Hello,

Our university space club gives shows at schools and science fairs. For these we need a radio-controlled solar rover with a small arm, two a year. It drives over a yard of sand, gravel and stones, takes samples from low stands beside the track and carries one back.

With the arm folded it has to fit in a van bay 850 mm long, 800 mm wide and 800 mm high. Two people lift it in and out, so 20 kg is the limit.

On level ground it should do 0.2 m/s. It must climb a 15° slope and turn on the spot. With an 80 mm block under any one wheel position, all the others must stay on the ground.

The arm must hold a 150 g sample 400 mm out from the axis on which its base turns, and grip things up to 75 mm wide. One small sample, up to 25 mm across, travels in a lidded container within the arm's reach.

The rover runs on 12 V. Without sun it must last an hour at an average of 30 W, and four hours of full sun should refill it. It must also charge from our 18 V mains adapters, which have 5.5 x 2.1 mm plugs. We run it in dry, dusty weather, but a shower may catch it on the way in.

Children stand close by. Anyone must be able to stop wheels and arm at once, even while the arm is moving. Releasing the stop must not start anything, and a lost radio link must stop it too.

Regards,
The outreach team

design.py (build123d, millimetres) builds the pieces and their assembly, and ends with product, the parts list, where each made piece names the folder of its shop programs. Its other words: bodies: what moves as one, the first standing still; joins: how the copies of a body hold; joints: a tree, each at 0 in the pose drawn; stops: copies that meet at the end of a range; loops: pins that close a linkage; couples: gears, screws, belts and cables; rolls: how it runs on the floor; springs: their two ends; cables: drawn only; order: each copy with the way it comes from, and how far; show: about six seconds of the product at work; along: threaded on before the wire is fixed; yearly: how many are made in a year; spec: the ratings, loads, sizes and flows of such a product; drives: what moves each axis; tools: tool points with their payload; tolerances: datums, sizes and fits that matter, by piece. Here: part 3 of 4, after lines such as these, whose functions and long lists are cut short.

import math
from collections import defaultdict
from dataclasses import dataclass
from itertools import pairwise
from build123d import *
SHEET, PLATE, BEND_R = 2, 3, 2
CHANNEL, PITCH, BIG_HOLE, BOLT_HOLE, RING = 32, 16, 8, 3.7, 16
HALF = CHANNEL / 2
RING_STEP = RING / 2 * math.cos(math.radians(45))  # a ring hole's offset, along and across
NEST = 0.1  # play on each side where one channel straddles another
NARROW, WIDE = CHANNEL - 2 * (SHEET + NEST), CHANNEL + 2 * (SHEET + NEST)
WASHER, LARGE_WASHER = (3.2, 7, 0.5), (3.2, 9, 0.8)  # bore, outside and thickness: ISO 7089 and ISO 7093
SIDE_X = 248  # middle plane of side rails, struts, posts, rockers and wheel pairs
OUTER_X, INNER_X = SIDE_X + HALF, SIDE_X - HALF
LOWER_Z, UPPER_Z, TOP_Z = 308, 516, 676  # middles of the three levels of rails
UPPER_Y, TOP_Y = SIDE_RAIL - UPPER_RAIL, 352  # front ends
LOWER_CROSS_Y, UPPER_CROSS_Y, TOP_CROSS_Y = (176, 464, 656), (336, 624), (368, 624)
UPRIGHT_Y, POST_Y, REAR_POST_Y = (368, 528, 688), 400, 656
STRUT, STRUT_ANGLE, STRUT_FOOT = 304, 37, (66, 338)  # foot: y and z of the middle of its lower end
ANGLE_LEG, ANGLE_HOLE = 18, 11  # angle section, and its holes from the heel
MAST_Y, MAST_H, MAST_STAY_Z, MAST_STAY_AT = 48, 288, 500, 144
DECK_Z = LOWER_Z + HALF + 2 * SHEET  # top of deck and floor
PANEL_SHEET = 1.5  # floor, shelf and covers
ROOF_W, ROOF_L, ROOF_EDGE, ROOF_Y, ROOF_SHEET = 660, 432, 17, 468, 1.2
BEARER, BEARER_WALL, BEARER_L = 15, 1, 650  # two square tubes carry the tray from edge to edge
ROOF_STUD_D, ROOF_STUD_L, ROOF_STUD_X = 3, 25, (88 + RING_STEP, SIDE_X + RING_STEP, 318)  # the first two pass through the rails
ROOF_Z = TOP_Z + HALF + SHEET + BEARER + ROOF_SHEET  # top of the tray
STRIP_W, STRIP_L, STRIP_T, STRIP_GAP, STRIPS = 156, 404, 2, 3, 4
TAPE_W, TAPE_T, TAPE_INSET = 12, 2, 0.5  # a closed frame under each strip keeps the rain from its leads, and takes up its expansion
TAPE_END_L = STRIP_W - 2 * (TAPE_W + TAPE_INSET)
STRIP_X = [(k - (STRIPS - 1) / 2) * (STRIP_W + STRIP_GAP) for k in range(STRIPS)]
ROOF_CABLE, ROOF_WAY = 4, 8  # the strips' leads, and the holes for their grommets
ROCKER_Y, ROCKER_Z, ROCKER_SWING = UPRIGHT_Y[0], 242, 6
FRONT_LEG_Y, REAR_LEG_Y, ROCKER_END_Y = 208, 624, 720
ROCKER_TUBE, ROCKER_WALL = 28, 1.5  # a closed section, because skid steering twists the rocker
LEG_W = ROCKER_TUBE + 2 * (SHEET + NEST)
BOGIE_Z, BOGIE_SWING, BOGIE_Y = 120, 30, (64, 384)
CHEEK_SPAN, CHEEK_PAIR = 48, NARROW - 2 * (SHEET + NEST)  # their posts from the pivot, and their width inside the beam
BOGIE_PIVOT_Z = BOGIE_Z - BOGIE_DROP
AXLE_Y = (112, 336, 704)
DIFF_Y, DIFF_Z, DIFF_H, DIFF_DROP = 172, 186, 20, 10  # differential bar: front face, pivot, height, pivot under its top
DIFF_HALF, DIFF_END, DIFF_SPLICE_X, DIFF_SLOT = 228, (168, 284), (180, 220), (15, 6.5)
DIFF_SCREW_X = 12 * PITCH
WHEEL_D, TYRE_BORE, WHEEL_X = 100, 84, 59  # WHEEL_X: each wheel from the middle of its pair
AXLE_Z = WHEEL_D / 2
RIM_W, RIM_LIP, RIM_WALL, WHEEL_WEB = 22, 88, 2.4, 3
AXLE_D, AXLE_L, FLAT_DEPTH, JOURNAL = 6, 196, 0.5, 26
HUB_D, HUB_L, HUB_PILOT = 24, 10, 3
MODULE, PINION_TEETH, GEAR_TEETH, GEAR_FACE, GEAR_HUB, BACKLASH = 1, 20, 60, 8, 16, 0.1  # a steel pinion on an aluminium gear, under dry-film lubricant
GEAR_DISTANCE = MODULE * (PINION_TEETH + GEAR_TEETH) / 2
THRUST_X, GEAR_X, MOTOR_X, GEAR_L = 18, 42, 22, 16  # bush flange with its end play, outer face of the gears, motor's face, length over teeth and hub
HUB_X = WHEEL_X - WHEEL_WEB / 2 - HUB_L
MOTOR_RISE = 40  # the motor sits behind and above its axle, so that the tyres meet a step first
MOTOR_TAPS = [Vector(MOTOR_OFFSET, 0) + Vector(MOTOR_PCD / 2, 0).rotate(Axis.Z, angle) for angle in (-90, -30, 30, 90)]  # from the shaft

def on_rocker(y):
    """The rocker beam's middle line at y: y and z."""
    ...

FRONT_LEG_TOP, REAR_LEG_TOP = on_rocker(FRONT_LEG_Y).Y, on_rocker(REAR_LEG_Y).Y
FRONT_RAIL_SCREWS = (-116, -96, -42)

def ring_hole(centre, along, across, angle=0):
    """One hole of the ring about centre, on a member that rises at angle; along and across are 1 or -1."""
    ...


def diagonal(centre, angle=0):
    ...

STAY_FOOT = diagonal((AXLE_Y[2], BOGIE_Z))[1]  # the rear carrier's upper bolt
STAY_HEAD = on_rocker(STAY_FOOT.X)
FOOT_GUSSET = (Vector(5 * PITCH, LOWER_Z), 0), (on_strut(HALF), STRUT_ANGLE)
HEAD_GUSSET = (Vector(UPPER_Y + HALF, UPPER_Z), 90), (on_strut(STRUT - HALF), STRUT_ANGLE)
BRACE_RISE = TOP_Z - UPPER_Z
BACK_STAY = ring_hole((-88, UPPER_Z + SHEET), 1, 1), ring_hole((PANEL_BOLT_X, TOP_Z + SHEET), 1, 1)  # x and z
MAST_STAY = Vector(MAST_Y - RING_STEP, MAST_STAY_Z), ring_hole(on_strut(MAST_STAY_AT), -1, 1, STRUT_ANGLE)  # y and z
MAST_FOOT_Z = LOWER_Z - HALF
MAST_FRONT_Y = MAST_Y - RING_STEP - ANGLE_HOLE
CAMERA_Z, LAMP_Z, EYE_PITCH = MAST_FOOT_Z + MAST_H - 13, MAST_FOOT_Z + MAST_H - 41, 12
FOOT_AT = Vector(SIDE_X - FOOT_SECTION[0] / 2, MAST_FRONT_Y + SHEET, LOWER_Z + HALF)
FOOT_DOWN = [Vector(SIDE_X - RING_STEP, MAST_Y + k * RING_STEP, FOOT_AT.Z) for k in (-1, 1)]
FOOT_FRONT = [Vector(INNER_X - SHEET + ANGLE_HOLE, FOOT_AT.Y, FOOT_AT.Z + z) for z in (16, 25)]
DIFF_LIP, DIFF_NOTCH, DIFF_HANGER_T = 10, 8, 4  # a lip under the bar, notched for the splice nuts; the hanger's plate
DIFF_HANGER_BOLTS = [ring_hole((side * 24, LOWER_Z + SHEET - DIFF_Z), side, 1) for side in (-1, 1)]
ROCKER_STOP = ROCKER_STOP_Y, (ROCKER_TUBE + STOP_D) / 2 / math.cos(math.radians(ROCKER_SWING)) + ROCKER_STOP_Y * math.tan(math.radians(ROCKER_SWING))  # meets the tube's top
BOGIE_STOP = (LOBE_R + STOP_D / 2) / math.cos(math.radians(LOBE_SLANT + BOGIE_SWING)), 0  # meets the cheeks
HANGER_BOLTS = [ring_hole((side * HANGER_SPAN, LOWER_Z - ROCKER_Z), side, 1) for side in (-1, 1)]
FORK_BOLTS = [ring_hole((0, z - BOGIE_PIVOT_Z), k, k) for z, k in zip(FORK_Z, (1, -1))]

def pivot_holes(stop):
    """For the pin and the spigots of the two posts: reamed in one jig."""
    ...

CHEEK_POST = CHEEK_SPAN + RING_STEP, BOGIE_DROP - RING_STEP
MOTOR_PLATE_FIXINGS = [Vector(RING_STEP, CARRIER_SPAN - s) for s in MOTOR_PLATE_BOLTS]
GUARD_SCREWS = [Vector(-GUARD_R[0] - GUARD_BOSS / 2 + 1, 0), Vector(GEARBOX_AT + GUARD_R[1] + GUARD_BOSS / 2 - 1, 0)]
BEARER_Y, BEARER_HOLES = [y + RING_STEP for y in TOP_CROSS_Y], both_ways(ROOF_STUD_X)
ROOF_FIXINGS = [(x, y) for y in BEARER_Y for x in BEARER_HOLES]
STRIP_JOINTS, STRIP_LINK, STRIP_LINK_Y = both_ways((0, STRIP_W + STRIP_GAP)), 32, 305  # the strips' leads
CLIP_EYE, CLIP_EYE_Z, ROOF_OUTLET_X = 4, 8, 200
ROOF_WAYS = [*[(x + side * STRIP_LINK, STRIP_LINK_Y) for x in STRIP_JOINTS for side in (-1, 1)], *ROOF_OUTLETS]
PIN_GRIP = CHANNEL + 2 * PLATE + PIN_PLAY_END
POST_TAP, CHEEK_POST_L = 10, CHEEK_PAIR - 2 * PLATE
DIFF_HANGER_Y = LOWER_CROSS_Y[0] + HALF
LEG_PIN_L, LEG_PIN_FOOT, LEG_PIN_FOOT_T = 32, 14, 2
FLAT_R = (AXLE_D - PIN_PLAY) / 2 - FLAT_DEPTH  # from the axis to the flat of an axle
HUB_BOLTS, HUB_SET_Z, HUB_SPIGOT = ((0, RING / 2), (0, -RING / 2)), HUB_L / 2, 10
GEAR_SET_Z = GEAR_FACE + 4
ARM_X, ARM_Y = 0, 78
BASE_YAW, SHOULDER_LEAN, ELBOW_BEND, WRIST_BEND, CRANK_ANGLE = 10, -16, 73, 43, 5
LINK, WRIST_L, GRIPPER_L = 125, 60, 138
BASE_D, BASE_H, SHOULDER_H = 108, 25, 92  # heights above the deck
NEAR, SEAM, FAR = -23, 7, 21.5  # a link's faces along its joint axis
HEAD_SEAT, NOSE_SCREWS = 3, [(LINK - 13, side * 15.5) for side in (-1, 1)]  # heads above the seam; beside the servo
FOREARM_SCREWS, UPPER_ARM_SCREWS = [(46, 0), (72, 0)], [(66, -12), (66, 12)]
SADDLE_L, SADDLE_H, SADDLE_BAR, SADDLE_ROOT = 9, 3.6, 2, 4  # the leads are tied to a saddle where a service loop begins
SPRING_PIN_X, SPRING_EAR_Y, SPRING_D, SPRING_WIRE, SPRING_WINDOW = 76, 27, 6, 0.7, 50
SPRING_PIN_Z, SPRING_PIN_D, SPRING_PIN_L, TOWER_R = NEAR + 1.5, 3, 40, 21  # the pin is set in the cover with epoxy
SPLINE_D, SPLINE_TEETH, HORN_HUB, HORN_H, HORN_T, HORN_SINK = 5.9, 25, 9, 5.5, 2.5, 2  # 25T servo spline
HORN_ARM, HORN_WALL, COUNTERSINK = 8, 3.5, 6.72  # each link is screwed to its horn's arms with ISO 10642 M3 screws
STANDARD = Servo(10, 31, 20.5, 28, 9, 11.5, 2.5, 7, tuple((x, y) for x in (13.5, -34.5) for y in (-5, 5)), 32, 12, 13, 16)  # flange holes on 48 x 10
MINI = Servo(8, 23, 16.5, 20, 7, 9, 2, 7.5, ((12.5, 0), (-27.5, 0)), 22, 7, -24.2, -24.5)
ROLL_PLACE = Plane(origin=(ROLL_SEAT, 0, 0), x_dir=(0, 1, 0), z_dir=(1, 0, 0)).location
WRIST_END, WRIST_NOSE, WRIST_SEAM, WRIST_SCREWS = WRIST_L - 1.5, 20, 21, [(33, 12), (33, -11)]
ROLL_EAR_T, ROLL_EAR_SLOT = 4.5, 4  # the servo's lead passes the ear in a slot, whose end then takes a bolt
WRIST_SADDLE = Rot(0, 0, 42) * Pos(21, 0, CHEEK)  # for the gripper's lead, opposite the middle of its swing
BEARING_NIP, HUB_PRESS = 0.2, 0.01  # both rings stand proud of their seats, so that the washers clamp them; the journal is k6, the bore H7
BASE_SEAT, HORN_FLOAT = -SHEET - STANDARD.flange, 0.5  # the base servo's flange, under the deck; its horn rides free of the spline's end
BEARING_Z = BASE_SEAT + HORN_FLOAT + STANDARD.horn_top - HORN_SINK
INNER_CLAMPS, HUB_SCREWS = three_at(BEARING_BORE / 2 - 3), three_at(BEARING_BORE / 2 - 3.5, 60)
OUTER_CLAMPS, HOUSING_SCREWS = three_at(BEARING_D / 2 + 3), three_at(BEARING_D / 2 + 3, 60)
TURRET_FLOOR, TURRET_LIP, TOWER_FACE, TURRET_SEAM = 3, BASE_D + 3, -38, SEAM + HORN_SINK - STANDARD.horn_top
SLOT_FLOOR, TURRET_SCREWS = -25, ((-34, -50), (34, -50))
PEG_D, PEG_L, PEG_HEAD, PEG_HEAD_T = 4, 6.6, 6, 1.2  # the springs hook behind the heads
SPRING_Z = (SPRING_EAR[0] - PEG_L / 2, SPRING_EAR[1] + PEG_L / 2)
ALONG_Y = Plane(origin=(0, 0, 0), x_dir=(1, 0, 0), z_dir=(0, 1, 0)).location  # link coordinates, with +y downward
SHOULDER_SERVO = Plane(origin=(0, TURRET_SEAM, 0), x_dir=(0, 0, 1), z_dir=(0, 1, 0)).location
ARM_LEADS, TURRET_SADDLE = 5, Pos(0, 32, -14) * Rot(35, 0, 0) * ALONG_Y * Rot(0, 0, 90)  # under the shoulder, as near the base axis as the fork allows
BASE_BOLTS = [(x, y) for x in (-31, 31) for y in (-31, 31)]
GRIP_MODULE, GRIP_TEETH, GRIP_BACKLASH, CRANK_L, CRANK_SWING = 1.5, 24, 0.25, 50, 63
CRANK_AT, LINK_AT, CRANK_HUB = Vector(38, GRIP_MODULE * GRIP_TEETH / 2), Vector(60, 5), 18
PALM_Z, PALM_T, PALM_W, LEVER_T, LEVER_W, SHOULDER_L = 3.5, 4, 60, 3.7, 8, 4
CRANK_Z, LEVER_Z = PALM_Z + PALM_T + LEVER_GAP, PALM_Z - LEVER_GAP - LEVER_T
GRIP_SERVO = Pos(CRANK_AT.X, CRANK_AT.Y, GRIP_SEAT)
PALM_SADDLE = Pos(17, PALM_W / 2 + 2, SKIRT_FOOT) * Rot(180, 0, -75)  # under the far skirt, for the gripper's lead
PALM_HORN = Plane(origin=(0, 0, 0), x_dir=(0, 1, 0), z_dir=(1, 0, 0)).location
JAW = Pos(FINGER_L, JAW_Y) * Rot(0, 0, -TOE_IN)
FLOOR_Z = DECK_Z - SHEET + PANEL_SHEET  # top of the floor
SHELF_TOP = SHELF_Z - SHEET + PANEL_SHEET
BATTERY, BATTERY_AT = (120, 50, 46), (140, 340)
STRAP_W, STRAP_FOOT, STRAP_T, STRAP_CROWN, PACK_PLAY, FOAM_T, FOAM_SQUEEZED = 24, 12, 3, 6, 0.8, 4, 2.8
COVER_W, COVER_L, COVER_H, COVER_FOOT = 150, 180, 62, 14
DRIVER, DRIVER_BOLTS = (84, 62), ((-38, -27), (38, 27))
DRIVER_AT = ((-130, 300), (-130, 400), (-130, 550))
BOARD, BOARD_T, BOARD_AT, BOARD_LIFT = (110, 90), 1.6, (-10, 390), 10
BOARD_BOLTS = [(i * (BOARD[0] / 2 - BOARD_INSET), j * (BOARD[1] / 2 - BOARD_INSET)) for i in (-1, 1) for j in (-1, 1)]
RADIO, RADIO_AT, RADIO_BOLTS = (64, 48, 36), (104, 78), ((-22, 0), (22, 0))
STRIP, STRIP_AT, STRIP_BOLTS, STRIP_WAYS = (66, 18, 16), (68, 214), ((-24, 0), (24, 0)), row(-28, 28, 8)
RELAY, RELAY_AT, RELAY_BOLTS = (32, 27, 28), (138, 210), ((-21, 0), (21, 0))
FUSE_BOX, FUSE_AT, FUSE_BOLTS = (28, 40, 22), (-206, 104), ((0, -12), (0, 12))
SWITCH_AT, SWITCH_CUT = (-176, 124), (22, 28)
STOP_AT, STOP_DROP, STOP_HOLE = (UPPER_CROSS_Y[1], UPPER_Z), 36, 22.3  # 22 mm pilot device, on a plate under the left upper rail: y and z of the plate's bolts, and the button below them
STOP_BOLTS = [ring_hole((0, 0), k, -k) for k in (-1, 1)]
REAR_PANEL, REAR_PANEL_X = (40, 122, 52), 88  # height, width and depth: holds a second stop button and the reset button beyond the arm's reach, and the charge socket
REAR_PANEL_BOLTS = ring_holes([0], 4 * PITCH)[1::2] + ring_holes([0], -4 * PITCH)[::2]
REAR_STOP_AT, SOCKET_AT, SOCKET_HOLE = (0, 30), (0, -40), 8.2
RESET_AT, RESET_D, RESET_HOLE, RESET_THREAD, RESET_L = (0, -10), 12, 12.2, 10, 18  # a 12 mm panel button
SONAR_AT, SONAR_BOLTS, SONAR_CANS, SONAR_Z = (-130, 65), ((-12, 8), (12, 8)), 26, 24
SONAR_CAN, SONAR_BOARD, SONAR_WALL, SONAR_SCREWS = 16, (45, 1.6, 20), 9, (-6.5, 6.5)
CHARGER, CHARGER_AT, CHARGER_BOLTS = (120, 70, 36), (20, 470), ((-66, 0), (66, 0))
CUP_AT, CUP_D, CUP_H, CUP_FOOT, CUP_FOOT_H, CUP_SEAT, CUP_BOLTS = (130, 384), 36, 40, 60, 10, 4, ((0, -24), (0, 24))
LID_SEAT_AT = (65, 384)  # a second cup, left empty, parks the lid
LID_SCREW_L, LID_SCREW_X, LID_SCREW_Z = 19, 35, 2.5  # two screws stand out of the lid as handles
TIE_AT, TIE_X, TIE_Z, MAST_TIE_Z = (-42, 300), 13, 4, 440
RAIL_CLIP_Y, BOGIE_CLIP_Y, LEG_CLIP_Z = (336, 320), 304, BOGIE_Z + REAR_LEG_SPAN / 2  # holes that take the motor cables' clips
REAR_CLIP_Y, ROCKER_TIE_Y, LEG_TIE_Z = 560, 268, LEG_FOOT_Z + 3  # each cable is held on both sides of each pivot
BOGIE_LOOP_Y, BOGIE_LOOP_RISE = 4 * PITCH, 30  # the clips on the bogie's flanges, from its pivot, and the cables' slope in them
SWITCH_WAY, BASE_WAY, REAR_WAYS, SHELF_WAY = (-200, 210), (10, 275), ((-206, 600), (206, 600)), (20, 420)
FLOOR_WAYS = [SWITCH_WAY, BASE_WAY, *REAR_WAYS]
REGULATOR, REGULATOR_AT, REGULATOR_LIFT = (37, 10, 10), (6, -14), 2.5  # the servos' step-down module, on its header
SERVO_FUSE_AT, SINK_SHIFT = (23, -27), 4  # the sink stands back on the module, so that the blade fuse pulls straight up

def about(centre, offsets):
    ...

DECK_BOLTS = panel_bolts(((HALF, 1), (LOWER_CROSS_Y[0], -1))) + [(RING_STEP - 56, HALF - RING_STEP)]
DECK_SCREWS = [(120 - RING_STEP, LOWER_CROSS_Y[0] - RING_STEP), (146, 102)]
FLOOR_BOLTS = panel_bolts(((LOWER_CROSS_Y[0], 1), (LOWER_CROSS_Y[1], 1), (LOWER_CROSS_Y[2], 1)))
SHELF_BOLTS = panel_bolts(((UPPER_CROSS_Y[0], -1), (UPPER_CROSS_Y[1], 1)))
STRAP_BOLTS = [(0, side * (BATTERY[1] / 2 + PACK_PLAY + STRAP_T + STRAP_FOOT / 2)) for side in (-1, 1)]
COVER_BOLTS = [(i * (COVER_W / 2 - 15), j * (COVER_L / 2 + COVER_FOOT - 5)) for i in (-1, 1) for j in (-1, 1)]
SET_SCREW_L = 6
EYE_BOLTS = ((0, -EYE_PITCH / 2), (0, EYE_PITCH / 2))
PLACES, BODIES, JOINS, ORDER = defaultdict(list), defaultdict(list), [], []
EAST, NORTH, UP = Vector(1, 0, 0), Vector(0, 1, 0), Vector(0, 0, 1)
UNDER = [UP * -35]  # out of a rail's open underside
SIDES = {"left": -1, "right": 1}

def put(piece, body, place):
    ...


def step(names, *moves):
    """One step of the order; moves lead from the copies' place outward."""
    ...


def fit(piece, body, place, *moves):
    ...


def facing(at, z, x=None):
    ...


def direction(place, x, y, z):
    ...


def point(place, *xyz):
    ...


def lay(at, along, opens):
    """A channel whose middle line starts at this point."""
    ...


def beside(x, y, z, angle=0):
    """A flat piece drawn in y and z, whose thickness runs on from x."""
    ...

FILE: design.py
def outboard(side, x):
    """The lower x of a sheet that lies outside this distance from the middle."""
    return x if side > 0 else -x - SHEET


def screws(piece, body, spots, out, *moves):
    return step([put(piece, body, facing(p, out)) for p in spots], *(moves or [out * 30]))


def bolts(body, spots, out, escape=None, grip=2 * SHEET):
    """M3 screws with lock nuts: the heads bear at spots and look along out; the nuts come in along escape."""
    screws("Frame screw" if grip <= 5 else "Long frame screw" if grip <= 7 else "Spacer screw", body, spots, out)
    nuts = [put("Lock nut", body, facing(Vector(p) - out * grip, -out)) for p in spots]
    step(nuts, *([out * -7.5, *escape] if escape else [out * -40]))


def side_bolts(body, x, spots, out, escape, grip=2 * SHEET):
    """Bolts across the rover, at spots drawn in y and z."""
    bolts(body, [Vector(x, p.X, p.Y) for p in spots], EAST * out, escape, grip)


def straddle(side, y, z, escape=UNDER):
    """A bolt through each ear of an upright that straddles a rail, at opposite ends of one diagonal."""
    for out in (-1, 1):
        side_bolts("body", side * SIDE_X + out * WIDE / 2, [ring_hole((y, z), out * side, -out * side)], out, escape, 2 * SHEET + NEST)


def cross_rail(piece, centre, opens=-UP, along=NORTH, studded=False):
    """A rail across the rover; its tongues lie on the side members whose middles are level with centre."""
    name = fit(piece, "body", lay(centre - opens * SHEET, EAST, opens), opens * -50)
    for way in (-1, 1):
        spots = [centre - opens * (HALF + SHEET) + EAST * (side * SIDE_X + way * RING_STEP) + along * side * way * RING_STEP for side in (-1, 1) if not (studded and side == way)]
        bolts("body", spots, -opens, [EAST * -way * 4, opens * 35])
    return name


def rails(piece, y, z):
    step([put(piece, "body", lay((side * SIDE_X, y, z), NORTH, -UP)) for side in (-1, 1)], UP * 50)


def uprights(piece, stations, z):
    step([put(piece, "body", lay((side * SIDE_X, y, z), UP, NORTH)) for side in (-1, 1) for y in stations], UP * 50)
    for side in (-1, 1):
        for y in stations:
            straddle(side, y, z)


def panel(piece, z, spots, thick, ways=()):
    name = fit(piece, "body", Pos(0, 0, z - thick), UP * 40)
    bolts("body", [Vector(x, y, z) for x, y in spots], UP, None, SHEET + thick)
    JOINS.extend([fit("Grommet", "body", Pos(x, y, z), UP * 15), name, "snap"] for x, y in ways)


def mount(piece, at, spots, z=DECK_Z, thick=SHEET, screw="Unit screw"):
    """A unit that stands on a panel and is screwed from below."""
    name = fit(piece, "body", Pos(*at, z), UP * 50)
    screws(screw, "body", [Vector(x, y, z - thick) for x, y in about(at, spots)], -UP)
    return name


def cable_clip(body, host, at, out, along):
    JOINS.append([fit("Cable clip", body, facing(at, out, along), out * 12), host, "snap"])


def cable_tie(piece, body, host, place):
    ORDER.append({"put": [name := put(piece, body, place)], "in_place": "tied"})
    JOINS.append([name, host, "tie"])


def group(name, start):
    """The steps since start are done aside."""
    ORDER[start:] = [{"group": name, "steps": ORDER[start:]}]
    return "@" + name


def washed_screws(piece, body, spots, out):
    screws("Large washer", body, spots, out, out * 10)
    screws(piece, body, [p + out * LARGE_WASHER[2] for p in spots], out)


def pivot_plate(piece, body, side, out, pivot, fixings, escape, width=CHANNEL):
    """One of a pivot's two plates, on the channel's side that looks along out."""
    x = side * SIDE_X + out * width / 2
    fit(piece, body, beside(x + min(out, 0) * PLATE, *pivot), EAST * out * 60)
    side_bolts(body, x + out * PLATE, [p + pivot for p in fixings], out, escape, PLATE + SHEET)


def post_ends(side, out, pivot, stop, reach):
    return [Vector(side * SIDE_X + out * reach, pivot[0] + k * stop[0], pivot[1] + stop[1]) for k in (-1, 1)]


def stop_posts(piece, body, side, pivot, stop, width=CHANNEL):
    """Screwed to the inner plate; the outer one goes on over their spigots."""
    names = [fit(piece, body, facing(p, EAST * side), EAST * side * 40) for p in post_ends(side, -side, pivot, stop, width / 2)]
    washed_screws("Frame screw", body, post_ends(side, -side, pivot, stop, width / 2 + PLATE), EAST * -side)
    return names


# ---- Lower frame, deck and floor
ROCKER_PIVOT, BOGIE_PIVOT, ROCKER_POSTS = (ROCKER_Y, ROCKER_Z), (FRONT_LEG_Y, BOGIE_PIVOT_Z), {}
rails("Side rail", 0, LOWER_Z)
for k, side in enumerate(SIDES.values(), 1):
    for y in RAIL_CLIP_Y:
        cable_clip("body", f"Side rail-{k}", (side * SIDE_X, y, LOWER_Z + HALF), UP, EAST)
    cable_clip("body", f"Side rail-{k}", (side * INNER_X, REAR_CLIP_Y, LOWER_Z), EAST * -side, NORTH)
cross_rail("Front rail", Vector(0, HALF, LOWER_Z))
screws("Deck screw", "body", [Vector(x, 0, LOWER_Z + SHEET) for x in FRONT_RAIL_SCREWS], -NORTH)
screws("Lock nut", "body", [Vector(x, SHEET, LOWER_Z + SHEET) for x in FRONT_RAIL_SCREWS], NORTH, NORTH * 10, *UNDER)
for y in LOWER_CROSS_Y:
    cross_rail("Cross rail", Vector(0, y, LOWER_Z))
fit("Cross bar hanger", "body", facing((0, DIFF_HANGER_Y + DIFF_HANGER_T, DIFF_Z), -NORTH, EAST), NORTH * 20)
bolts("body", [Vector(p.X, DIFF_HANGER_Y + DIFF_HANGER_T, DIFF_Z + p.Y) for p in DIFF_HANGER_BOLTS], NORTH, UNDER, DIFF_HANGER_T + SHEET)
for side in (-1, 1):
    pivot_plate("Rocker hanger", "body", side, -side, ROCKER_PIVOT, HANGER_BOLTS, UNDER)
    ROCKER_POSTS[side] = stop_posts("Stand-off post", "body", side, ROCKER_PIVOT, ROCKER_STOP)
    pivot_plate("Rocker hanger", "body", side, side, ROCKER_PIVOT, HANGER_BOLTS, UNDER)
    washed_screws("Frame screw", "body", post_ends(side, side, ROCKER_PIVOT, ROCKER_STOP, HALF + PLATE), EAST * side)
uprights("Upright", UPRIGHT_Y, LOWER_Z)
fit("Mast foot", "body", Pos(FOOT_AT), UP * 40)
screws("Unit screw", "body", [p - UP * SHEET for p in FOOT_DOWN], -UP, UP * -45)
fit("Mast", "body", facing((INNER_X - SHEET, MAST_FRONT_Y, MAST_FOOT_Z + MAST_H), EAST, -UP), UP * 70)
screws("Unit screw", "body", [p - NORTH * SHEET for p in FOOT_FRONT], -NORTH)
side_bolts("body", INNER_X - SHEET, [ring_hole((MAST_Y, LOWER_Z), -1, k) for k in (-1, 1)], -1, UNDER)
panel("Deck", DECK_Z, DECK_BOLTS, SHEET)
screws("Deck screw", "body", [Vector(x, y, DECK_Z) for x, y in DECK_SCREWS], UP)
step([put("Lock nut", "body", facing((x, y, DECK_Z - sheets * SHEET), -UP)) for (x, y), sheets in zip(DECK_SCREWS, (2, 1))], UP * -40)
panel("Floor", FLOOR_Z, FLOOR_BOLTS, PANEL_SHEET, FLOOR_WAYS)

# ---- Power and control, while the bay is open
ON_FLOOR = dict(z=FLOOR_Z, thick=PANEL_SHEET)
for at in DRIVER_AT:
    mount("Motor driver", at, DRIVER_BOLTS, **ON_FLOOR)
mount("Terminal strip", STRIP_AT, STRIP_BOLTS, **ON_FLOOR)
fit("Relay", "body", Pos(*RELAY_AT, FLOOR_Z), UP * 40)
bolts("body", [Vector(x, y, FLOOR_Z + SHEET) for x, y in about(RELAY_AT, RELAY_BOLTS)], UP, None, SHEET + PANEL_SHEET)
fit("Tie mount", "body", Pos(*TIE_AT, FLOOR_Z), UP * 20)
bolts("body", [Vector(*TIE_AT, FLOOR_Z + SHEET)], UP, None, SHEET + PANEL_SHEET)
mount("Radio", RADIO_AT, RADIO_BOLTS)
mount("Fuse box", FUSE_AT, FUSE_BOLTS)
mount("Sonar holder", SONAR_AT, SONAR_BOLTS, screw="Tapping screw")
fit("Sonar", "body", Pos(*SONAR_AT, DECK_Z + SONAR_Z), NORTH * 35)
screws("Tapping screw", "body", [Vector(SONAR_AT[0], SONAR_AT[1] + SONAR_BOARD[1], DECK_Z + SONAR_Z + dz) for dz in SONAR_SCREWS], NORTH)
JOINS.append([fit("Main switch", "body", Pos(*SWITCH_AT, DECK_Z), UP * 30), "Deck-1", "snap"])
board_spots = about(BOARD_AT, BOARD_BOLTS)
step([put("Board spacer", "body", Pos(x, y, FLOOR_Z)) for x, y in board_spots], UP * 20)
screws("Board screw", "body", [Vector(x, y, FLOOR_Z - PANEL_SHEET) for x, y in board_spots], -UP)
BOARD_PLACE = Pos(*BOARD_AT, FLOOR_Z + BOARD_LIFT)
REGULATOR_PLACE = BOARD_PLACE * Pos(*REGULATOR_AT, BOARD_T)
start = len(ORDER)
controller = fit("Control board", "body", BOARD_PLACE, UP * 30)
regulator = fit("Servo regulator", "body", REGULATOR_PLACE, UP * 20)
sink = fit("Heat sink", "body", REGULATOR_PLACE * Pos(0, SINK_SHIFT, REGULATOR_LIFT + REGULATOR[2]), UP * 30)
JOINS += [[regulator, controller, "solder"], [sink, regulator, "glue"]]
step(group("controller", start), UP * 30)
screws("Board screw", "body", [Vector(x, y, FLOOR_Z + BOARD_LIFT + BOARD_T) for x, y in board_spots], UP)
fit("Battery", "body", Pos(*BATTERY_AT, FLOOR_Z), UP * 60)
JOINS.append([fit("Battery pad", "body", Pos(*BATTERY_AT, FLOOR_Z + BATTERY[2]), UP * 20), "Battery-1", "glue"])
fit("Battery clamp", "body", Pos(*BATTERY_AT, FLOOR_Z), UP * 60)
bolts("body", [Vector(x, y, FLOOR_Z + STRAP_T) for x, y in about(BATTERY_AT, STRAP_BOLTS)], UP, None, STRAP_T + PANEL_SHEET)
fit("Battery cover", "body", facing((*BATTERY_AT, FLOOR_Z + COVER_H), -UP, EAST), UP * 70)
bolts("body", [Vector(x, y, FLOOR_Z + PANEL_SHEET) for x, y in about(BATTERY_AT, COVER_BOLTS)], UP, None, 2 * PANEL_SHEET)
for piece, z in (("Camera", CAMERA_Z), ("Headlamp", LAMP_Z)):
    back = Vector(INNER_X - SHEET + ANGLE_HOLE, MAST_FRONT_Y, z)
    fit(piece, "body", facing(back, -NORTH, EAST), NORTH * -30)
    screws("Unit screw", "body", [back + Vector(0, SHEET, dz) for _, dz in EYE_BOLTS], NORTH)
cable_tie("Cable tie", "body", "Mast-1", Pos(INNER_X - SHEET, MAST_FRONT_Y, MAST_TIE_Z))


# ---- Arm
def drive_servo(size, s, parent, case_place, body, out_place, *moves, from_below=False, tapped=None):
    """Fits a servo with its flange screws, or those that are tapped, and returns the name of its case."""
    case_name = put(f"{size} servo", parent, case_place)
    step([case_name, put(f"{size} servo output", body, out_place)], *moves)
    out = direction(case_place, 0, 0, -1 if from_below else 1)
    screws("Tapping screw", parent, [point(case_place, x, y, 0 if from_below else s.flange) for x, y in tapped or s.bolts], out, out * 30)
    return case_name


def horn(size, body, place):
    name = fit(f"{size} horn", body, place, direction(place, 0, 0, 20))
    JOINS.append([name, name.replace("horn", "servo output"), "press"])


def arm_screws(s, body, place, reach=30):
    """Through the link into the horn's arms."""
    screws("Horn arm screw", body, [point(place, x, y, s.horn_top + HORN_WALL) for x, y in s.horn_taps], direction(place, 0, 0, 1), direction(place, 0, 0, reach))


def horn_screws(s, body, place):
    screws("Horn screw", body, [point(place, 0, 0, s.horn_top + HORN_WALL)], direction(place, 0, 0, 1), direction(place, 0, 0, 30))
    arm_screws(s, body, place)


def shell_screws(body, place, spots, seam):
    screws("Shell screw", body, [point(place, x, y, seam + HEAD_SEAT) for x, y in spots], direction(place, 0, 0, 1), direction(place, 0, 0, 60))


BASE = Pos(ARM_X, ARM_Y, DECK_Z)
TURRET = BASE * Rot(0, 0, BASE_YAW) * Pos(0, 0, SHOULDER_H)
UPPER_ARM = TURRET * ALONG_Y * Rot(0, 0, SHOULDER_LEAN - 90)
FOREARM = UPPER_ARM * Pos(LINK, 0, 0) * Rot(0, 0, ELBOW_BEND)
WRIST = FOREARM * Pos(LINK, 0, 0) * Rot(0, 0, WRIST_BEND)
GRIPPER = WRIST * facing((WRIST_L, 0, 0), -NORTH, EAST)
AWAY, GRIP_UP, TOOL_WAY = direction(UPPER_ARM, 0, 0, 1), direction(GRIPPER, 0, 0, 1), direction(GRIPPER, 1, 0, 0)

yaw_out = BASE * Rot(0, 0, BASE_YAW) * Pos(0, 0, BASE_SEAT)
step([put("Standard servo", "body", BASE * Pos(0, 0, BASE_SEAT)), put("Standard servo output", "turret", yaw_out)], UP * -40)
bolts("body", [point(BASE, x, y, BASE_SEAT) for x, y in STANDARD.bolts], -UP, None, STANDARD.flange + SHEET)
start = len(ORDER)
HOUSING, HUB = BASE * Pos(0, 0, BEARING_Z), TURRET * Pos(0, 0, BEARING_Z - SHOULDER_H)
hub = fit("Turret hub", "turret", HUB, UP * 30)
JOINS.append([step([put("Turret bearing inner", "turret", HOUSING), put("Turret bearing outer", "body", HOUSING)], UP * -25)[0], hub, "press"])
washed_screws("Unit screw", "turret", [point(HUB, x, y, 0) for x, y in INNER_CLAMPS], -UP)
fit("Bearing housing", "body", HOUSING, UP * 25)
washed_screws("Unit screw", "body", [point(HOUSING, x, y, 0) for x, y in OUTER_CLAMPS], -UP)
yaw_horn = yaw_out * Pos(0, 0, HORN_FLOAT)
JOINS.append([fit("Standard horn", "turret", yaw_horn, UP * -20), "Standard servo output-1", "press"])
arm_screws(STANDARD, "turret", yaw_horn)
fit("Arm base", "body", BASE, UP * 50)
screws("Housing screw", "body", [point(BASE, x, y, BASE_H) for x, y in HOUSING_SCREWS], UP)
fit("Turret", "turret", TURRET, UP * 30)
screws("Turret screw", "turret", [point(HUB, x, y, BEARING_NIP) for x, y in HUB_SCREWS], -UP, UP * -40)
step(group("turntable", start), UP * 30)  # the spline centres it before its screws are tightened
screws("Tapping screw", "body", [point(BASE, x, y, -SHEET) for x, y in BASE_BOLTS], -UP)
shoulder_out = UPPER_ARM * Pos(0, 0, TURRET_SEAM)
drive_servo("Standard", STANDARD, "turret", TURRET * SHOULDER_SERVO, "upper arm", shoulder_out, AWAY * 70)
SPRING_FOOT = TURRET * ALONG_Y * Pos(0, -SPRING_EAR_Y, 0)
SPRING_HEAD = UPPER_ARM * Pos(SPRING_PIN_X, 0, 0)
horn("Standard", "upper arm", shoulder_out)
start = len(ORDER)
cover = fit("Upper arm cover", "upper arm", UPPER_ARM, AWAY * 40)
JOINS.append([fit("Spring pin", "upper arm", UPPER_ARM * Pos(SPRING_PIN_X, 0, SPRING_PIN_Z), AWAY * -20), cover, "glue"])
step(group("upper arm cover", start), AWAY * 60)
horn_screws(STANDARD, "upper arm", shoulder_out)
PULL = (SPRING_HEAD.position - SPRING_FOOT.position).normalized()
SPRING_FEET = [point(SPRING_FOOT, 0, 0, z) + PULL * PEG_D / 2 for z in SPRING_Z]
for foot in SPRING_FEET:
    fit("Shoulder spring", "upper arm", facing(foot, PULL), PULL.cross(AWAY) * 40)  # stretched and hooked on
elbow_out, wrist_out = FOREARM * Pos(0, 0, SEAM), WRIST * Pos(0, 0, SEAM)
start = len(ORDER)
fit("Upper arm", "upper arm", UPPER_ARM, AWAY * -50)
drive_servo("Standard", STANDARD, "upper arm", UPPER_ARM * Pos(LINK, 0, SEAM), "forearm", elbow_out, AWAY * 50)
step(group("upper arm", start), AWAY * -70)
shell_screws("upper arm", UPPER_ARM, UPPER_ARM_SCREWS + NOSE_SCREWS, SEAM)
fit("Turret cover", "turret", TURRET, AWAY * 70)
shell_screws("turret", TURRET * ALONG_Y, [(x, -z) for x, z in TURRET_SCREWS], TURRET_SEAM)
horn("Standard", "forearm", elbow_out)
fit("Forearm", "forearm", FOREARM, AWAY * -45)
drive_servo("Standard", STANDARD, "forearm", FOREARM * Pos(LINK, 0, SEAM), "wrist", wrist_out, AWAY * 50)
fit("Forearm cover", "forearm", FOREARM, AWAY * 40)
shell_screws("forearm", FOREARM, FOREARM_SCREWS + NOSE_SCREWS, SEAM)
horn_screws(STANDARD, "forearm", elbow_out)
horn("Standard", "wrist", wrist_out)
fit("Wrist", "wrist", WRIST, AWAY * -55)
fit("Wrist cover", "wrist", WRIST, AWAY * 30)
shell_screws("wrist", WRIST, WRIST_SCREWS, WRIST_SEAM)
horn_screws(STANDARD, "wrist", wrist_out)
roll_out = GRIPPER * PALM_HORN * Pos(0, 0, HORN_SINK - MINI.horn_top)
drive_servo("Mini", MINI, "wrist", WRIST * ROLL_PLACE, "hand", roll_out, TOOL_WAY * 50, tapped=MINI.bolts[:1])
ear_bolt, ear_top = WRIST * ROLL_PLACE * Pos(*MINI.bolts[1]), direction(WRIST, 0, -20, 0)
screws("Long frame screw", "wrist", [point(ear_bolt, 0, 0, MINI.flange)], TOOL_WAY)
for piece, depth in (("Washer", ROLL_EAR_T), ("Lock nut", ROLL_EAR_T + WASHER[2])):
    fit(piece, "wrist", facing(point(ear_bolt, 0, 0, -depth), -TOOL_WAY, AWAY), TOOL_WAY * -6, ear_top)
horn("Mini", "hand", roll_out)
fit("Palm", "hand", GRIPPER, TOOL_WAY * 20)
horn_screws(MINI, "hand", roll_out)
grip_out = GRIPPER * GRIP_SERVO * Rot(0, 0, CRANK_ANGLE)
drive_servo("Mini", MINI, "hand", GRIPPER * GRIP_SERVO, "driven crank", grip_out, GRIP_UP * -45, from_below=True)
horn("Mini", "driven crank", grip_out)


def pivot(body, spot, top):
    """A shoulder screw through the palm or a finger, whose shoulder stands on a washer on its top or its underside."""
    out = GRIP_UP * (1 if top else -1)
    face = point(GRIPPER, spot.X, spot.Y, PALM_Z + PALM_T * top)
    fit("Washer", body, facing(face, out), TOOL_WAY * 12 + direction(GRIPPER, 0, math.copysign(12, spot.Y), 0))
    screws("Shoulder screw", body, [face + out * WASHER[2]], out)
    fit("Washer", body, facing(face - out * PALM_T, -out), out * -15)
    fit("Lock nut", body, facing(face - out * (PALM_T + WASHER[2]), -out, TOOL_WAY), out * -15)


def mirrored(spot, side):
    return Vector(spot.X, side * spot.Y)


THROW = Vector(CRANK_L, 0).rotate(Axis.Z, CRANK_ANGLE)
JAWS = (("far", 1, "driven crank"), ("near", -1, "idler crank"))
for name, side, crank_body in JAWS:
    fit("Gripper link", f"{name} link", GRIPPER * Pos(LINK_AT.X, side * LINK_AT.Y, LEVER_Z) * Rot(0, 0, side * CRANK_ANGLE), GRIP_UP * -15)
    pivot("hand", mirrored(LINK_AT, side), False)
    pin = mirrored(LINK_AT + THROW, side)
    place = GRIPPER * Pos(pin.X, pin.Y, PALM_Z + PALM_T / 2) * Rot(90 - 90 * side, 0, 0)
    finger = fit("Finger", f"{name} finger", place, GRIP_UP * 20)
    JOINS.append([fit("Finger pad", f"{name} finger", place * JAW, direction(place, 0, -3, 0), TOOL_WAY * 30), finger, "glue"])
    pivot(f"{name} finger", pin, False)
for name, side, crank_body in JAWS:
    fit(crank_body.capitalize(), crank_body, GRIPPER * Pos(CRANK_AT.X, side * CRANK_AT.Y, CRANK_Z) * Rot(0, 0, side * CRANK_ANGLE), GRIP_UP * 20)
    pivot(f"{name} finger", mirrored(CRANK_AT + THROW, side), True)
horn_screws(MINI, "driven crank", grip_out)
pivot("hand", mirrored(CRANK_AT, -1), True)
ON_SADDLE = facing((0, 0, SADDLE_H), EAST, NORTH)
cable_tie("Gripper lead tie", "hand", "Palm-1", GRIPPER * PALM_SADDLE * ON_SADDLE)
cable_tie("Gripper lead tie", "wrist", "Wrist cover-1", WRIST * WRIST_SADDLE * ON_SADDLE)
cable_tie("Turret tie", "turret", "Turret cover-1", TURRET * TURRET_SADDLE * ON_SADDLE)

# ---- Upper frame and shelf
rails("Upper rail", UPPER_Y, UPPER_Z)
for side in (-1, 1):
    for y in UPRIGHT_Y:
        straddle(side, y, UPPER_Z, [*UNDER, NORTH * 40])
SLOPE, SLOPE_UP = NORTH.rotate(Axis.X, STRUT_ANGLE), UP.rotate(Axis.X, STRUT_ANGLE)
for side in (-1, 1):
    for piece, ends in (("Foot gusset", FOOT_GUSSET), ("Head gusset", HEAD_GUSSET)):
        fit(piece, "body", beside(outboard(side, OUTER_X), ends[0][0].X, ends[0][0].Y), EAST * side * 20)
        side_bolts("body", side * (OUTER_X + SHEET), diagonal(*ends[0]), side, UNDER)
    fit("Strut", "body", lay((side * SIDE_X, *STRUT_FOOT), SLOPE, -SLOPE_UP), UP * 60)
    side_bolts("body", side * (OUTER_X + SHEET), diagonal(*FOOT_GUSSET[1]), side, [SLOPE * 45, SLOPE_UP * -30])
    side_bolts("body", side * (OUTER_X + SHEET), diagonal(*HEAD_GUSSET[1]), side, [SLOPE_UP * -35])
cross_rail("Cross rail", Vector(0, HEAD_GUSSET[1][0].X, HEAD_GUSSET[1][0].Y), -SLOPE_UP, -SLOPE)
for y in UPPER_CROSS_Y:
    cross_rail("Cross rail", Vector(0, y, UPPER_Z))
stay = MAST_STAY[1] - MAST_STAY[0]
fit("Mast stay", "body", beside(INNER_X - 2 * SHEET, MAST_STAY[0].X, MAST_STAY[0].Y, math.degrees(math.atan2(stay.Y, stay.X))), EAST * -20, NORTH * -60)
side_bolts("body", INNER_X - 2 * SHEET, MAST_STAY[:1], -1, None)
fit("Bar spacer", "body", beside(INNER_X - SHEET, MAST_STAY[1].X, MAST_STAY[1].Y), SLOPE_UP * 25)
side_bolts("body", INNER_X - 2 * SHEET, MAST_STAY[1:], -1, [SLOPE_UP * -35], 3 * SHEET)
uprights("Roof post", [POST_Y], UPPER_Z)
panel("Shelf", SHELF_TOP, SHELF_BOLTS, PANEL_SHEET, [SHELF_WAY])
for piece, at, spots, foot in (("Charge controller", CHARGER_AT, CHARGER_BOLTS, SHEET), ("Sample cup", CUP_AT, CUP_BOLTS, CUP_SEAT), ("Sample cup", LID_SEAT_AT, CUP_BOLTS, CUP_SEAT)):
    fit(piece, "body", Pos(*at, SHELF_TOP), UP * 50)
    bolts("body", [Vector(x, y, SHELF_TOP + foot) for x, y in about(at, spots)], UP, None, foot + PANEL_SHEET)
start, lid_place = len(ORDER), Pos(*CUP_AT, SHELF_TOP + CUP_H)
JOINS.append([fit("Sample cup lid", "body", lid_place, UP * 15), "Sample cup-1", "rests"])
for side in (-1, 1):
    screws("Lid screw", "body", [point(lid_place, side * LID_SCREW_X, 0, LID_SCREW_Z)], EAST * side)
step(group("lid", start), UP * 15)
start, REAR = len(ORDER), facing((REAR_PANEL_X, UPPER_CROSS_Y[1] + HALF + REAR_PANEL[2], UPPER_Z + SHEET), -NORTH, UP)
fit("Rear panel", "body", REAR, NORTH * 30)
for piece, at in (("Stop button", REAR_STOP_AT), ("Reset button", RESET_AT), ("Charge socket", SOCKET_AT)):
    fit(piece, "body", facing(point(REAR, *at, 0), NORTH), NORTH * 50)
    fit(f"{piece} nut", "body", facing(point(REAR, *at, PANEL_SHEET), -NORTH, EAST), NORTH * -50)
step(group("rear panel", start), NORTH * 30)
for level in (1, -1):
    bolts("body", [point(REAR, x, y, REAR_PANEL[2] - PANEL_SHEET) for x, y in REAR_PANEL_BOLTS if x * level > 0], NORTH, UNDER, SHEET + PANEL_SHEET)

# ---- Roof
rails("Top rail", TOP_Y, TOP_Z)
for side in (-1, 1):
    side_bolts("body", side * (SIDE_X - WIDE / 2), [ring_hole((POST_Y, TOP_Z), -1, -1)], -side, [*UNDER, NORTH * 40], 2 * SHEET + NEST)
    fit("Rear post", "body", facing((side * (OUTER_X + SHEET), REAR_POST_Y + RING_STEP - ANGLE_HOLE, (UPPER_Z + TOP_Z) / 2), EAST * -side, UP * side), EAST * side * 30)
    for z, escape in ((UPPER_Z, [*UNDER, NORTH * -30]), (TOP_Z, [EAST * -side * 10, *UNDER, NORTH * 40])):
        side_bolts("body", side * (OUTER_X + SHEET), [ring_hole((REAR_POST_Y, z), 1, k) for k in (-1, 1)], side, escape)
    top, foot = ring_hole((POST_Y + 7 * CHANNEL, TOP_Z), -1, 1), ring_hole((POST_Y + 7 * CHANNEL - BRACE_RISE, UPPER_Z), -1, 1)
    fit("Brace", "body", beside(outboard(side, OUTER_X), top.X, top.Y, -135), EAST * side * 20)
    side_bolts("body", side * (OUTER_X + SHEET), [top, foot], side, UNDER)
    top, foot = ring_hole((POST_Y, TOP_Z), 1, 1), ring_hole((POST_Y + BRACE_RISE, UPPER_Z), 1, 1)
    fit("Bar spacer", "body", beside(outboard(side, OUTER_X + NEST / 2), foot.X, foot.Y), EAST * side * 20)
    fit("Brace", "body", beside(outboard(side, OUTER_X + SHEET + NEST), top.X, top.Y, -45), EAST * side * 20)
    side_bolts("body", side * (OUTER_X + 2 * SHEET + NEST), [top, foot], side, [*UNDER, NORTH * 75], 3 * SHEET + NEST)
top_cross_rails = [cross_rail("Cross rail", Vector(0, y, TOP_Z), studded=True) for y in TOP_CROSS_Y]
for side in (-1, 1):
    cable_clip("body", top_cross_rails[0], (side * ROOF_OUTLET_X, TOP_CROSS_Y[0] - side * HALF, TOP_Z + SHEET), NORTH * -side, UP)
stay, stay_y = BACK_STAY[1] - BACK_STAY[0], TOP_CROSS_Y[1] + HALF
fit("Back stay", "body", facing((BACK_STAY[0].X, stay_y + SHEET, BACK_STAY[0].Y), -NORTH, (stay.X, 0, stay.Y)), NORTH * 20)
bolts("body", [Vector(p.X, stay_y + SHEET, p.Y) for p in BACK_STAY], NORTH, UNDER)
STOP_FACE = Vector(-OUTER_X - PLATE, STOP_AT[0], STOP_AT[1] - STOP_DROP)
STOP_PLACE = facing(STOP_FACE, -EAST)
fit("Stop plate", "body", beside(STOP_FACE.X, *STOP_AT), EAST * -30)
side_bolts("body", STOP_FACE.X, [p + STOP_AT for p in STOP_BOLTS], -1, UNDER, PLATE + SHEET)
fit("Stop button", "body", STOP_PLACE, EAST * -50)
fit("Stop button nut", "body", facing(STOP_FACE + EAST * PLATE, EAST, NORTH), EAST * 50)
start, BEARER_Z = len(ORDER), TOP_Z + HALF + SHEET
tray = fit("Roof tray", "body", facing((0, ROOF_Y, ROOF_Z), -UP, EAST), UP * 30)
JOINS += [[name, tray, "press"] for name in screws("Roof stud", "body", [Vector(x, y, ROOF_Z) for x, y in ROOF_FIXINGS], -UP, UP * 30)]
step([put("Roof bearer", "body", Pos(0, y, BEARER_Z + BEARER / 2)) for y in BEARER_Y], UP * -35)


def roof_nuts(station, under):
    screws("Lock nut", "body", [Vector(x, y, BEARER_Z - under) for x, y in ROOF_FIXINGS if abs(x) == station], -UP, UP * -45)


roof_nuts(ROOF_STUD_X[2], 0)
JOINS += [[name, tray, "snap"] for name in screws("Roof grommet", "body", [Vector(x, y, ROOF_Z) for x, y in ROOF_WAYS], UP, UP * 15)]
tapes = step([put("Foam tape", "body", Pos(x + side * (TAPE_END_L + TAPE_W) / 2, ROOF_Y, ROOF_Z)) for x in STRIP_X for side in (-1, 1)], UP * 25)
end_tapes = step([put("End tape", "body", Pos(x, ROOF_Y + side * (STRIP_L - TAPE_W) / 2, ROOF_Z)) for x in STRIP_X for side in (-1, 1)], UP * 25)
strips = step([put("Solar strip", "body", Pos(x, ROOF_Y, ROOF_Z + TAPE_T)) for x in STRIP_X], UP * 25)
JOINS += [[name, other, "glue"] for names in (tapes, end_tapes) for k, name in enumerate(names) for other in (tray, strips[k // 2])]
step(group("roof", start), UP * 40)
roof_nuts(ROOF_STUD_X[0], SHEET)
roof_nuts(ROOF_STUD_X[1], 2 * SHEET)


# ---- Rockers, bogies and wheel stations
def bushes(body, host, side, y, z, width, outer="Bush"):
    for piece, out in (("Bush", -side), (outer, side)):
        JOINS.append([fit(piece, body, facing((side * SIDE_X + out * width / 2, y, z), EAST * -out), EAST * out * 12), host, "press"])


def pivot_pin(body, side, head, pivot):
    """Its head looks along head; returns the place of its clip."""
    place = facing((side * SIDE_X + head * PIN_GRIP / 2, *pivot), EAST * -head, UP)
    fit("Pivot pin", body, place, EAST * head * 50)
    return place * Pos(0, 0, PIN_GRIP + 0.05)


def bogie_cheeks(body, side):
    """Two cheeks on their posts slide into the beam as one, and are screwed through its flanges."""
    start, middle = len(ORDER), side * SIDE_X
    posts = [Vector(middle, BOGIE_PIVOT[0] + y, BOGIE_PIVOT[1] + z) for y, z in pivot_holes(CHEEK_POST)[1:]]
    for out in (-1, 1):
        face = middle + out * CHEEK_PAIR / 2
        cheek_plate = fit("Bogie cheek", body, beside(face - max(out, 0) * PLATE, *BOGIE_PIVOT), EAST * out * 20)
        JOINS.append([fit("Cheek bush", body, facing((face, *BOGIE_PIVOT), EAST * -out), EAST * out * 12), cheek_plate, "press"])
        if out < 0:
            screws("Cheek post", body, [p - EAST * CHEEK_POST_L / 2 for p in posts], EAST)
    step(group(f"{body} cheeks", start), UP * -35)
    for out in (-1, 1):
        screws("Frame screw", body, [p + EAST * out * NARROW / 2 for p in posts], EAST * out)
    return cheek_plate


def pin_corner(body, side, y, z, *members):
    """Two spring sleeves, driven through a leg's ears and the beam between them."""
    for sleeve in screws("Shear sleeve", body, [Vector(side * SIDE_X, p.X, p.Y) for p in diagonal((y, z))], EAST * side, EAST * side * 40):
        JOINS.extend([sleeve, member, "press"] for member in members)


def bolt_corner(body, side, y, z, width, stay=0):
    """A bolt through each sleeve keeps the ears from spreading; stay: the thickness of what the upper one holds too."""
    for piece, out, packing in (("Corner screw", side, (0, stay)), ("Lock nut", -side, (0, 0))):
        spots = [Vector(side * SIDE_X + out * (width / 2 + extra), p.X, p.Y) for p, extra in zip(diagonal((y, z)), packing)]
        screws("Washer", body, spots, EAST * out, EAST * out * 12)
        screws(piece, body, [p + EAST * out * WASHER[2] for p in spots], EAST * out, EAST * out * 45)


def rear_stay(body, side):
    middle = (STAY_FOOT + STAY_HEAD) / 2
    fit("Bar spacer", body, beside(outboard(side, SIDE_X + ROCKER_TUBE / 2), STAY_HEAD.X, STAY_HEAD.Y), EAST * side * 20)
    fit("Rear stay", body, facing((side * OUTER_X, middle.X + ANGLE_HOLE, middle.Y), EAST * side, UP * side), EAST * side * 20)
    side_bolts(body, side * (OUTER_X + SHEET), [STAY_HEAD], side, [NORTH * 25], 2 * SHEET + ROCKER_WALL)


def set_screw(body, place, z):
    """Bears on the flat, which looks along the hub's x."""
    screws("Set screw", body, [point(place, FLAT_R + SET_SCREW_L, 0, z)], direction(place, 1, 0, 0))


MOTOR_WAY = NORTH.rotate(Axis.X, MOTOR_RISE)
AXLE_FLAT, MOTOR_FLAT = MOTOR_WAY.rotate(Axis.X, 20 * 360 / GEAR_TEETH), MOTOR_WAY.rotate(Axis.X, -2.5 * 360 / PINION_TEETH)  # a tooth meets a gap, and the set screws lie open


def wheel_station(body, beam, name, side, y, stayed=False):
    """A carrier under the beam with its gearmotor, guarded spur pair, axle and two wheels; the gears lie outboard."""
    wheel, pinion, out = f"{name} wheel", f"{name} motor", EAST * side
    middle = side * SIDE_X
    axle = Vector(middle, y, AXLE_Z)
    shaft = axle + MOTOR_WAY * GEAR_DISTANCE
    carrier = fit("Wheel carrier", body, lay((middle, y, BOGIE_Z), -UP, NORTH), UP * -35)
    pin_corner(body, side, y, BOGIE_Z, carrier, beam)
    if stayed:
        rear_stay(body, side)
    bolt_corner(body, side, y, BOGIE_Z, CHANNEL, SHEET * stayed)
    bushes(body, carrier, side, y, AXLE_Z, CHANNEL, "Collar bush")
    fixings = [axle + Vector(0, p.X, p.Y) for p in MOTOR_PLATE_FIXINGS]
    screws("Motor spacer", body, [p + out * HALF for p in fixings], out)
    fit("Motor plate", body, beside(middle + side * MOTOR_X + min(side, 0) * PLATE, y, AXLE_Z), out * 30)
    bolts(body, [p + out * (MOTOR_X + PLATE) for p in fixings], out, [NORTH * 30], MOTOR_X + PLATE - HALF + SHEET)
    motor_place = facing(shaft + out * MOTOR_X, out, MOTOR_WAY)
    step([put("Gearmotor", body, motor_place), put("Gearmotor shaft", pinion, facing(shaft + out * MOTOR_X, out, MOTOR_FLAT))], out * -70)
    screws("Unit screw", body, [point(motor_place, p.X, p.Y, PLATE) for p in MOTOR_TAPS], out)
    fit("Axle", wheel, facing(axle, out, AXLE_FLAT), out * (AXLE_L / 2 + 30))
    for piece, turning, at, flat in (("Pinion", pinion, shaft, MOTOR_FLAT), ("Axle gear", wheel, axle, AXLE_FLAT)):
        place = facing(at + out * GEAR_X, -out, flat)
        fit(piece, turning, place, out * 90)
        set_screw(turning, place, GEAR_SET_Z)
    guard = facing(axle + out * (MOTOR_X + PLATE), out, MOTOR_WAY)
    fit("Gear guard", body, guard, out * 90)
    screws("Shell screw", body, [point(guard, p.X, p.Y, -PLATE) for p in GUARD_SCREWS], -out, out * -80)
    fit("Axle spacer", wheel, facing((middle - side * THRUST_X, y, AXLE_Z), -out), out * -90)
    for way in (-1, 1):
        place = facing((middle + way * HUB_X, y, AXLE_Z), EAST * way, AXLE_FLAT)
        fit("Wheel hub", wheel, place, EAST * way * 60)
        set_screw(wheel, place, HUB_SET_Z)
        disc = fit("Wheel", wheel, place * Pos(0, 0, WHEEL_X - HUB_X), EAST * way * 60)
        screws("Frame screw", wheel, [point(place, hx, hy, HUB_L + WHEEL_WEB) for hx, hy in HUB_BOLTS], EAST * way)
        JOINS.append([fit("Tyre", wheel, place * Pos(0, 0, WHEEL_X - HUB_X), EAST * way * 60), disc, "snap"])  # levered over the rim's lip


def up_the_bogie(out):
    return (NORTH * out).rotate(Axis.X, out * BOGIE_LOOP_RISE)


DOWN_THE_ROCKER = -NORTH.rotate(Axis.X, ROCKER_SWING)
STATIONS, STOPS = [], []

for name, side in SIDES.items():
    rocker, bogie, middle = f"{name} rocker", f"{name} bogie", side * SIDE_X
    start = len(ORDER)
    beam = fit("Rocker beam", rocker, beside(middle, *ROCKER_PIVOT), UP * -50)
    bushes(rocker, beam, side, ROCKER_Y, ROCKER_Z, ROCKER_TUBE)
    for piece, y, z in (("Front leg", FRONT_LEG_Y, FRONT_LEG_TOP), ("Rear leg", REAR_LEG_Y, REAR_LEG_TOP)):
        last_leg = fit(piece, rocker, lay((middle, y, z), -UP, NORTH), UP * -35)
        pin_corner(rocker, side, y, z, last_leg, beam)
        bolt_corner(rocker, side, y, z, LEG_W)
    cable_clip(rocker, last_leg, (middle - side * LEG_W / 2, REAR_LEG_Y, LEG_CLIP_Z), EAST * -side, UP)
    heel = fit("Heel beam", rocker, lay((middle, 0, BOGIE_Z), NORTH, -UP), UP * -35)
    pin_corner(rocker, side, REAR_LEG_Y, BOGIE_Z, last_leg, heel)
    bolt_corner(rocker, side, REAR_LEG_Y, BOGIE_Z, LEG_W)
    fit("Leg pin", rocker, facing((middle, FRONT_LEG_Y - HALF, DIFF_Z), -NORTH), NORTH * -20)
    screws("Unit screw", rocker, [Vector(middle, FRONT_LEG_Y - HALF + SHEET, DIFF_Z)], NORTH, NORTH * 45)
    pivot_plate("Bogie fork", rocker, side, -side, BOGIE_PIVOT, FORK_BOLTS, [NORTH * 40], LEG_W)
    bogie_posts = stop_posts("Fork post", rocker, side, BOGIE_PIVOT, BOGIE_STOP, LEG_W)
    wheel_station(rocker, heel, f"{name} rear", side, AXLE_Y[2], stayed=True)
    step(group(rocker, start), UP * -50)
    fit("Clip", "body", pivot_pin("body", side, side, ROCKER_PIVOT), UP * -15)
    clip_place = pivot_pin(rocker, side, -side, BOGIE_PIVOT)
    start = len(ORDER)
    bogie_beam = fit("Bogie beam", bogie, lay((middle, 0, BOGIE_Z), NORTH, -UP), UP * -50)
    stop_face = bogie_cheeks(bogie, side)
    wheel_station(bogie, bogie_beam, f"{name} front", side, AXLE_Y[0])
    wheel_station(bogie, bogie_beam, f"{name} middle", side, AXLE_Y[1])
    for out in (-1, 1):
        cable_clip(bogie, bogie_beam, (middle + side * out * NARROW / 2, FRONT_LEG_Y + out * BOGIE_LOOP_Y, BOGIE_Z), EAST * side * out, up_the_bogie(out))
    cable_clip(bogie, bogie_beam, (middle, BOGIE_CLIP_Y, BOGIE_Z + HALF), UP, EAST)
    step(group(bogie, start), EAST * side * 130)
    pivot_plate("Bogie fork", rocker, side, side, BOGIE_PIVOT, FORK_BOLTS, [NORTH * 40], LEG_W)
    washed_screws("Frame screw", rocker, post_ends(side, side, BOGIE_PIVOT, BOGIE_STOP, LEG_W / 2 + PLATE), EAST * side)
    fit("Clip", rocker, clip_place, UP * -15)
    cable_tie("Rocker tie", rocker, beam, facing((middle, ROCKER_TIE_Y, on_rocker(ROCKER_TIE_Y).Y), DOWN_THE_ROCKER, EAST * side))
    cable_tie("Leg tie", rocker, f"Bogie fork-{len(PLACES['Bogie fork'])}", Pos(middle, FRONT_LEG_Y, LEG_TIE_Z))
    STATIONS += [(f"{name} {where}", on, side, y) for where, on, y in (("rear", rocker, AXLE_Y[2]), ("front", bogie, AXLE_Y[0]), ("middle", bogie, AXLE_Y[1]))]
    for joint, swing, moving, posts in ((rocker, ROCKER_SWING, beam, ROCKER_POSTS[side]), (bogie, BOGIE_SWING, stop_face, bogie_posts[::-1])):
        STOPS += [{"joint": joint, "at": k * swing, "between": [moving, post]} for k, post in zip((-1, 1), posts)]

# ---- Differential
fit("Cross bar stud", "body", facing((0, DIFF_HANGER_Y, DIFF_Z), -NORTH), NORTH * -20)
screws("Frame screw", "body", [Vector(0, DIFF_HANGER_Y + DIFF_HANGER_T, DIFF_Z)], NORTH)
DIFF_TOP_Z = DIFF_Z + DIFF_DROP
fit("Cross bar", "differential", facing((0, DIFF_Y, DIFF_TOP_Z), NORTH, EAST), NORTH * -30)
washed_screws("Unit screw", "body", [Vector(0, DIFF_Y - 0.2, DIFF_Z)], -NORTH)
SPLICE_ROD = 50
for name, side in SIDES.items():
    fit("Cross bar end", "differential", facing((side * sum(DIFF_END) / 2, DIFF_Y - SHEET, DIFF_TOP_Z + SHEET), NORTH, EAST), NORTH * -40)
    splices = [Vector(side * x, DIFF_Y + ANGLE_HOLE - 1, DIFF_TOP_Z) for x in DIFF_SPLICE_X]
    step([put("Splice rod", "differential", Pos(p + UP * 18)) for p in splices], UP * 55)
    step([put("Lock nut", "differential", facing(p + UP * SHEET, UP)) for p in splices], UP * 22)
    step([put("Lock nut", "differential", facing(p - UP * SHEET, -UP)) for p in splices], UP * -36)
    washed_screws("Unit screw", f"{name} rocker", [Vector(side * SIDE_X, FRONT_LEG_Y - HALF - LEG_PIN_L, DIFF_Z)], -NORTH)
washed_screws("Frame screw", "differential", [Vector(-DIFF_SCREW_X, DIFF_Y - SHEET, DIFF_Z)], -NORTH)
screws("Lock nut", "differential", [Vector(-DIFF_SCREW_X, DIFF_Y + SHEET, DIFF_Z)], NORTH)


# ================================================================ Cables
# Each lead is threaded before its cover goes on, and ends in a plug or ferrule; only its run is drawn
def way(body, place, *spots):
    """Stations of a lead on one body: x, y, z and, where it matters, the heading there."""
    return [(body, point(place, *s[:3]), direction(place, *s[3]) if s[3:] else None) for s in spots]


def near(centre, z, *spots):
    """Stations on the body, measured from a fitting."""
    return way("body", Pos(*centre, z), *spots)


def over_floor(*spots):
    return near((0, 0), FLOOR_Z, *spots)


def plug(at, x=0, y=-1):
    """The last stations of a lead that arches from the side x, y into an upright plug of the board."""
    return way("body", BOARD_PLACE * Pos(*at, BOARD_T), (38 * x, 38 * y, 26), (14 * x, 14 * y, 27), (0, 0, 8, -UP))


def terminal(at, x):
    return way("body", BOARD_PLACE * Pos(*at, BOARD_T), (x, -35, 6), (x, -5, 6, NORTH))


def strip_way(number, side):
    """The first stations of a lead from the terminal strip: side 1 is its rear."""
    x = STRIP_WAYS[number]
    return near(STRIP_AT, FLOOR_Z, (x, side * STRIP[1] / 2, 7, NORTH * side))


def over_the_strip(number):
    """From a front clamp, up and back over the strip."""
    x = STRIP_WAYS[number]
    return strip_way(number, -1) + near(STRIP_AT, FLOOR_Z, (x, -19, 17, UP), (x, -4, 28, NORTH))


def back(stations):
    return [(body, at, heading and -heading) for body, at, heading in reversed(stations)]


def course(ways):
    stations, through = [s for w in ways for s in w], []
    for k, (body, at, heading) in enumerate(stations):
        legs = [b[1] - a[1] for a, b in pairwise(stations[max(k - 1, 0):k + 2])]
        through.append([body, at, (heading or sum((leg / leg.length ** 2 for leg in legs), Vector())).normalized()])
    return through


def lead(d, colour, *ways):
    CABLES.append({"d": d, "finish": f"{colour} rubber", "through": course(ways)})


def servo_lead(*ways):
    """Three cores laid together: ground, supply and signal."""
    cores, side = {"black": [], "red": [], "white": []}, Vector(1, 1, 1)
    for body, at, heading in course(ways):
        side = (side - heading * side.dot(heading)).normalized()
        for k, core in enumerate(cores.values()):
            core.append([body, at + side.rotate(Axis((0, 0, 0), heading), 120 * k) * SERVO_CORE / math.sqrt(3), heading])
    CABLES.extend({"d": SERVO_CORE, "finish": f"{colour} rubber", "through": core} for colour, core in cores.items())


CABLES = []
POWER_CORE, MOTOR_CABLE, SIGNAL_CABLE, SERVO_CORE = 2.8, 4, 3, 1.2  # in mm2: 2.5; 2 x 0.75 and 4 x 0.14; 4 x 0.25 or 2 x 0.5; 0.34
GROUND, DRIVE, SWITCHED = (0, 1, 2), (3, 4, 5), (6, 7)  # bridged ways of the terminal strip; each clamp takes one core

# ---- Roof to charge controller, and on to the battery
for x in STRIP_JOINTS:
    lead(ROOF_CABLE, "black", near((x, STRIP_LINK_Y), ROOF_Z, (-STRIP_LINK, 0, TAPE_T, -UP), (-STRIP_LINK, 0, -4, -UP), (0, 0, -30), (STRIP_LINK, 0, -4, UP), (STRIP_LINK, 0, TAPE_T, UP)))
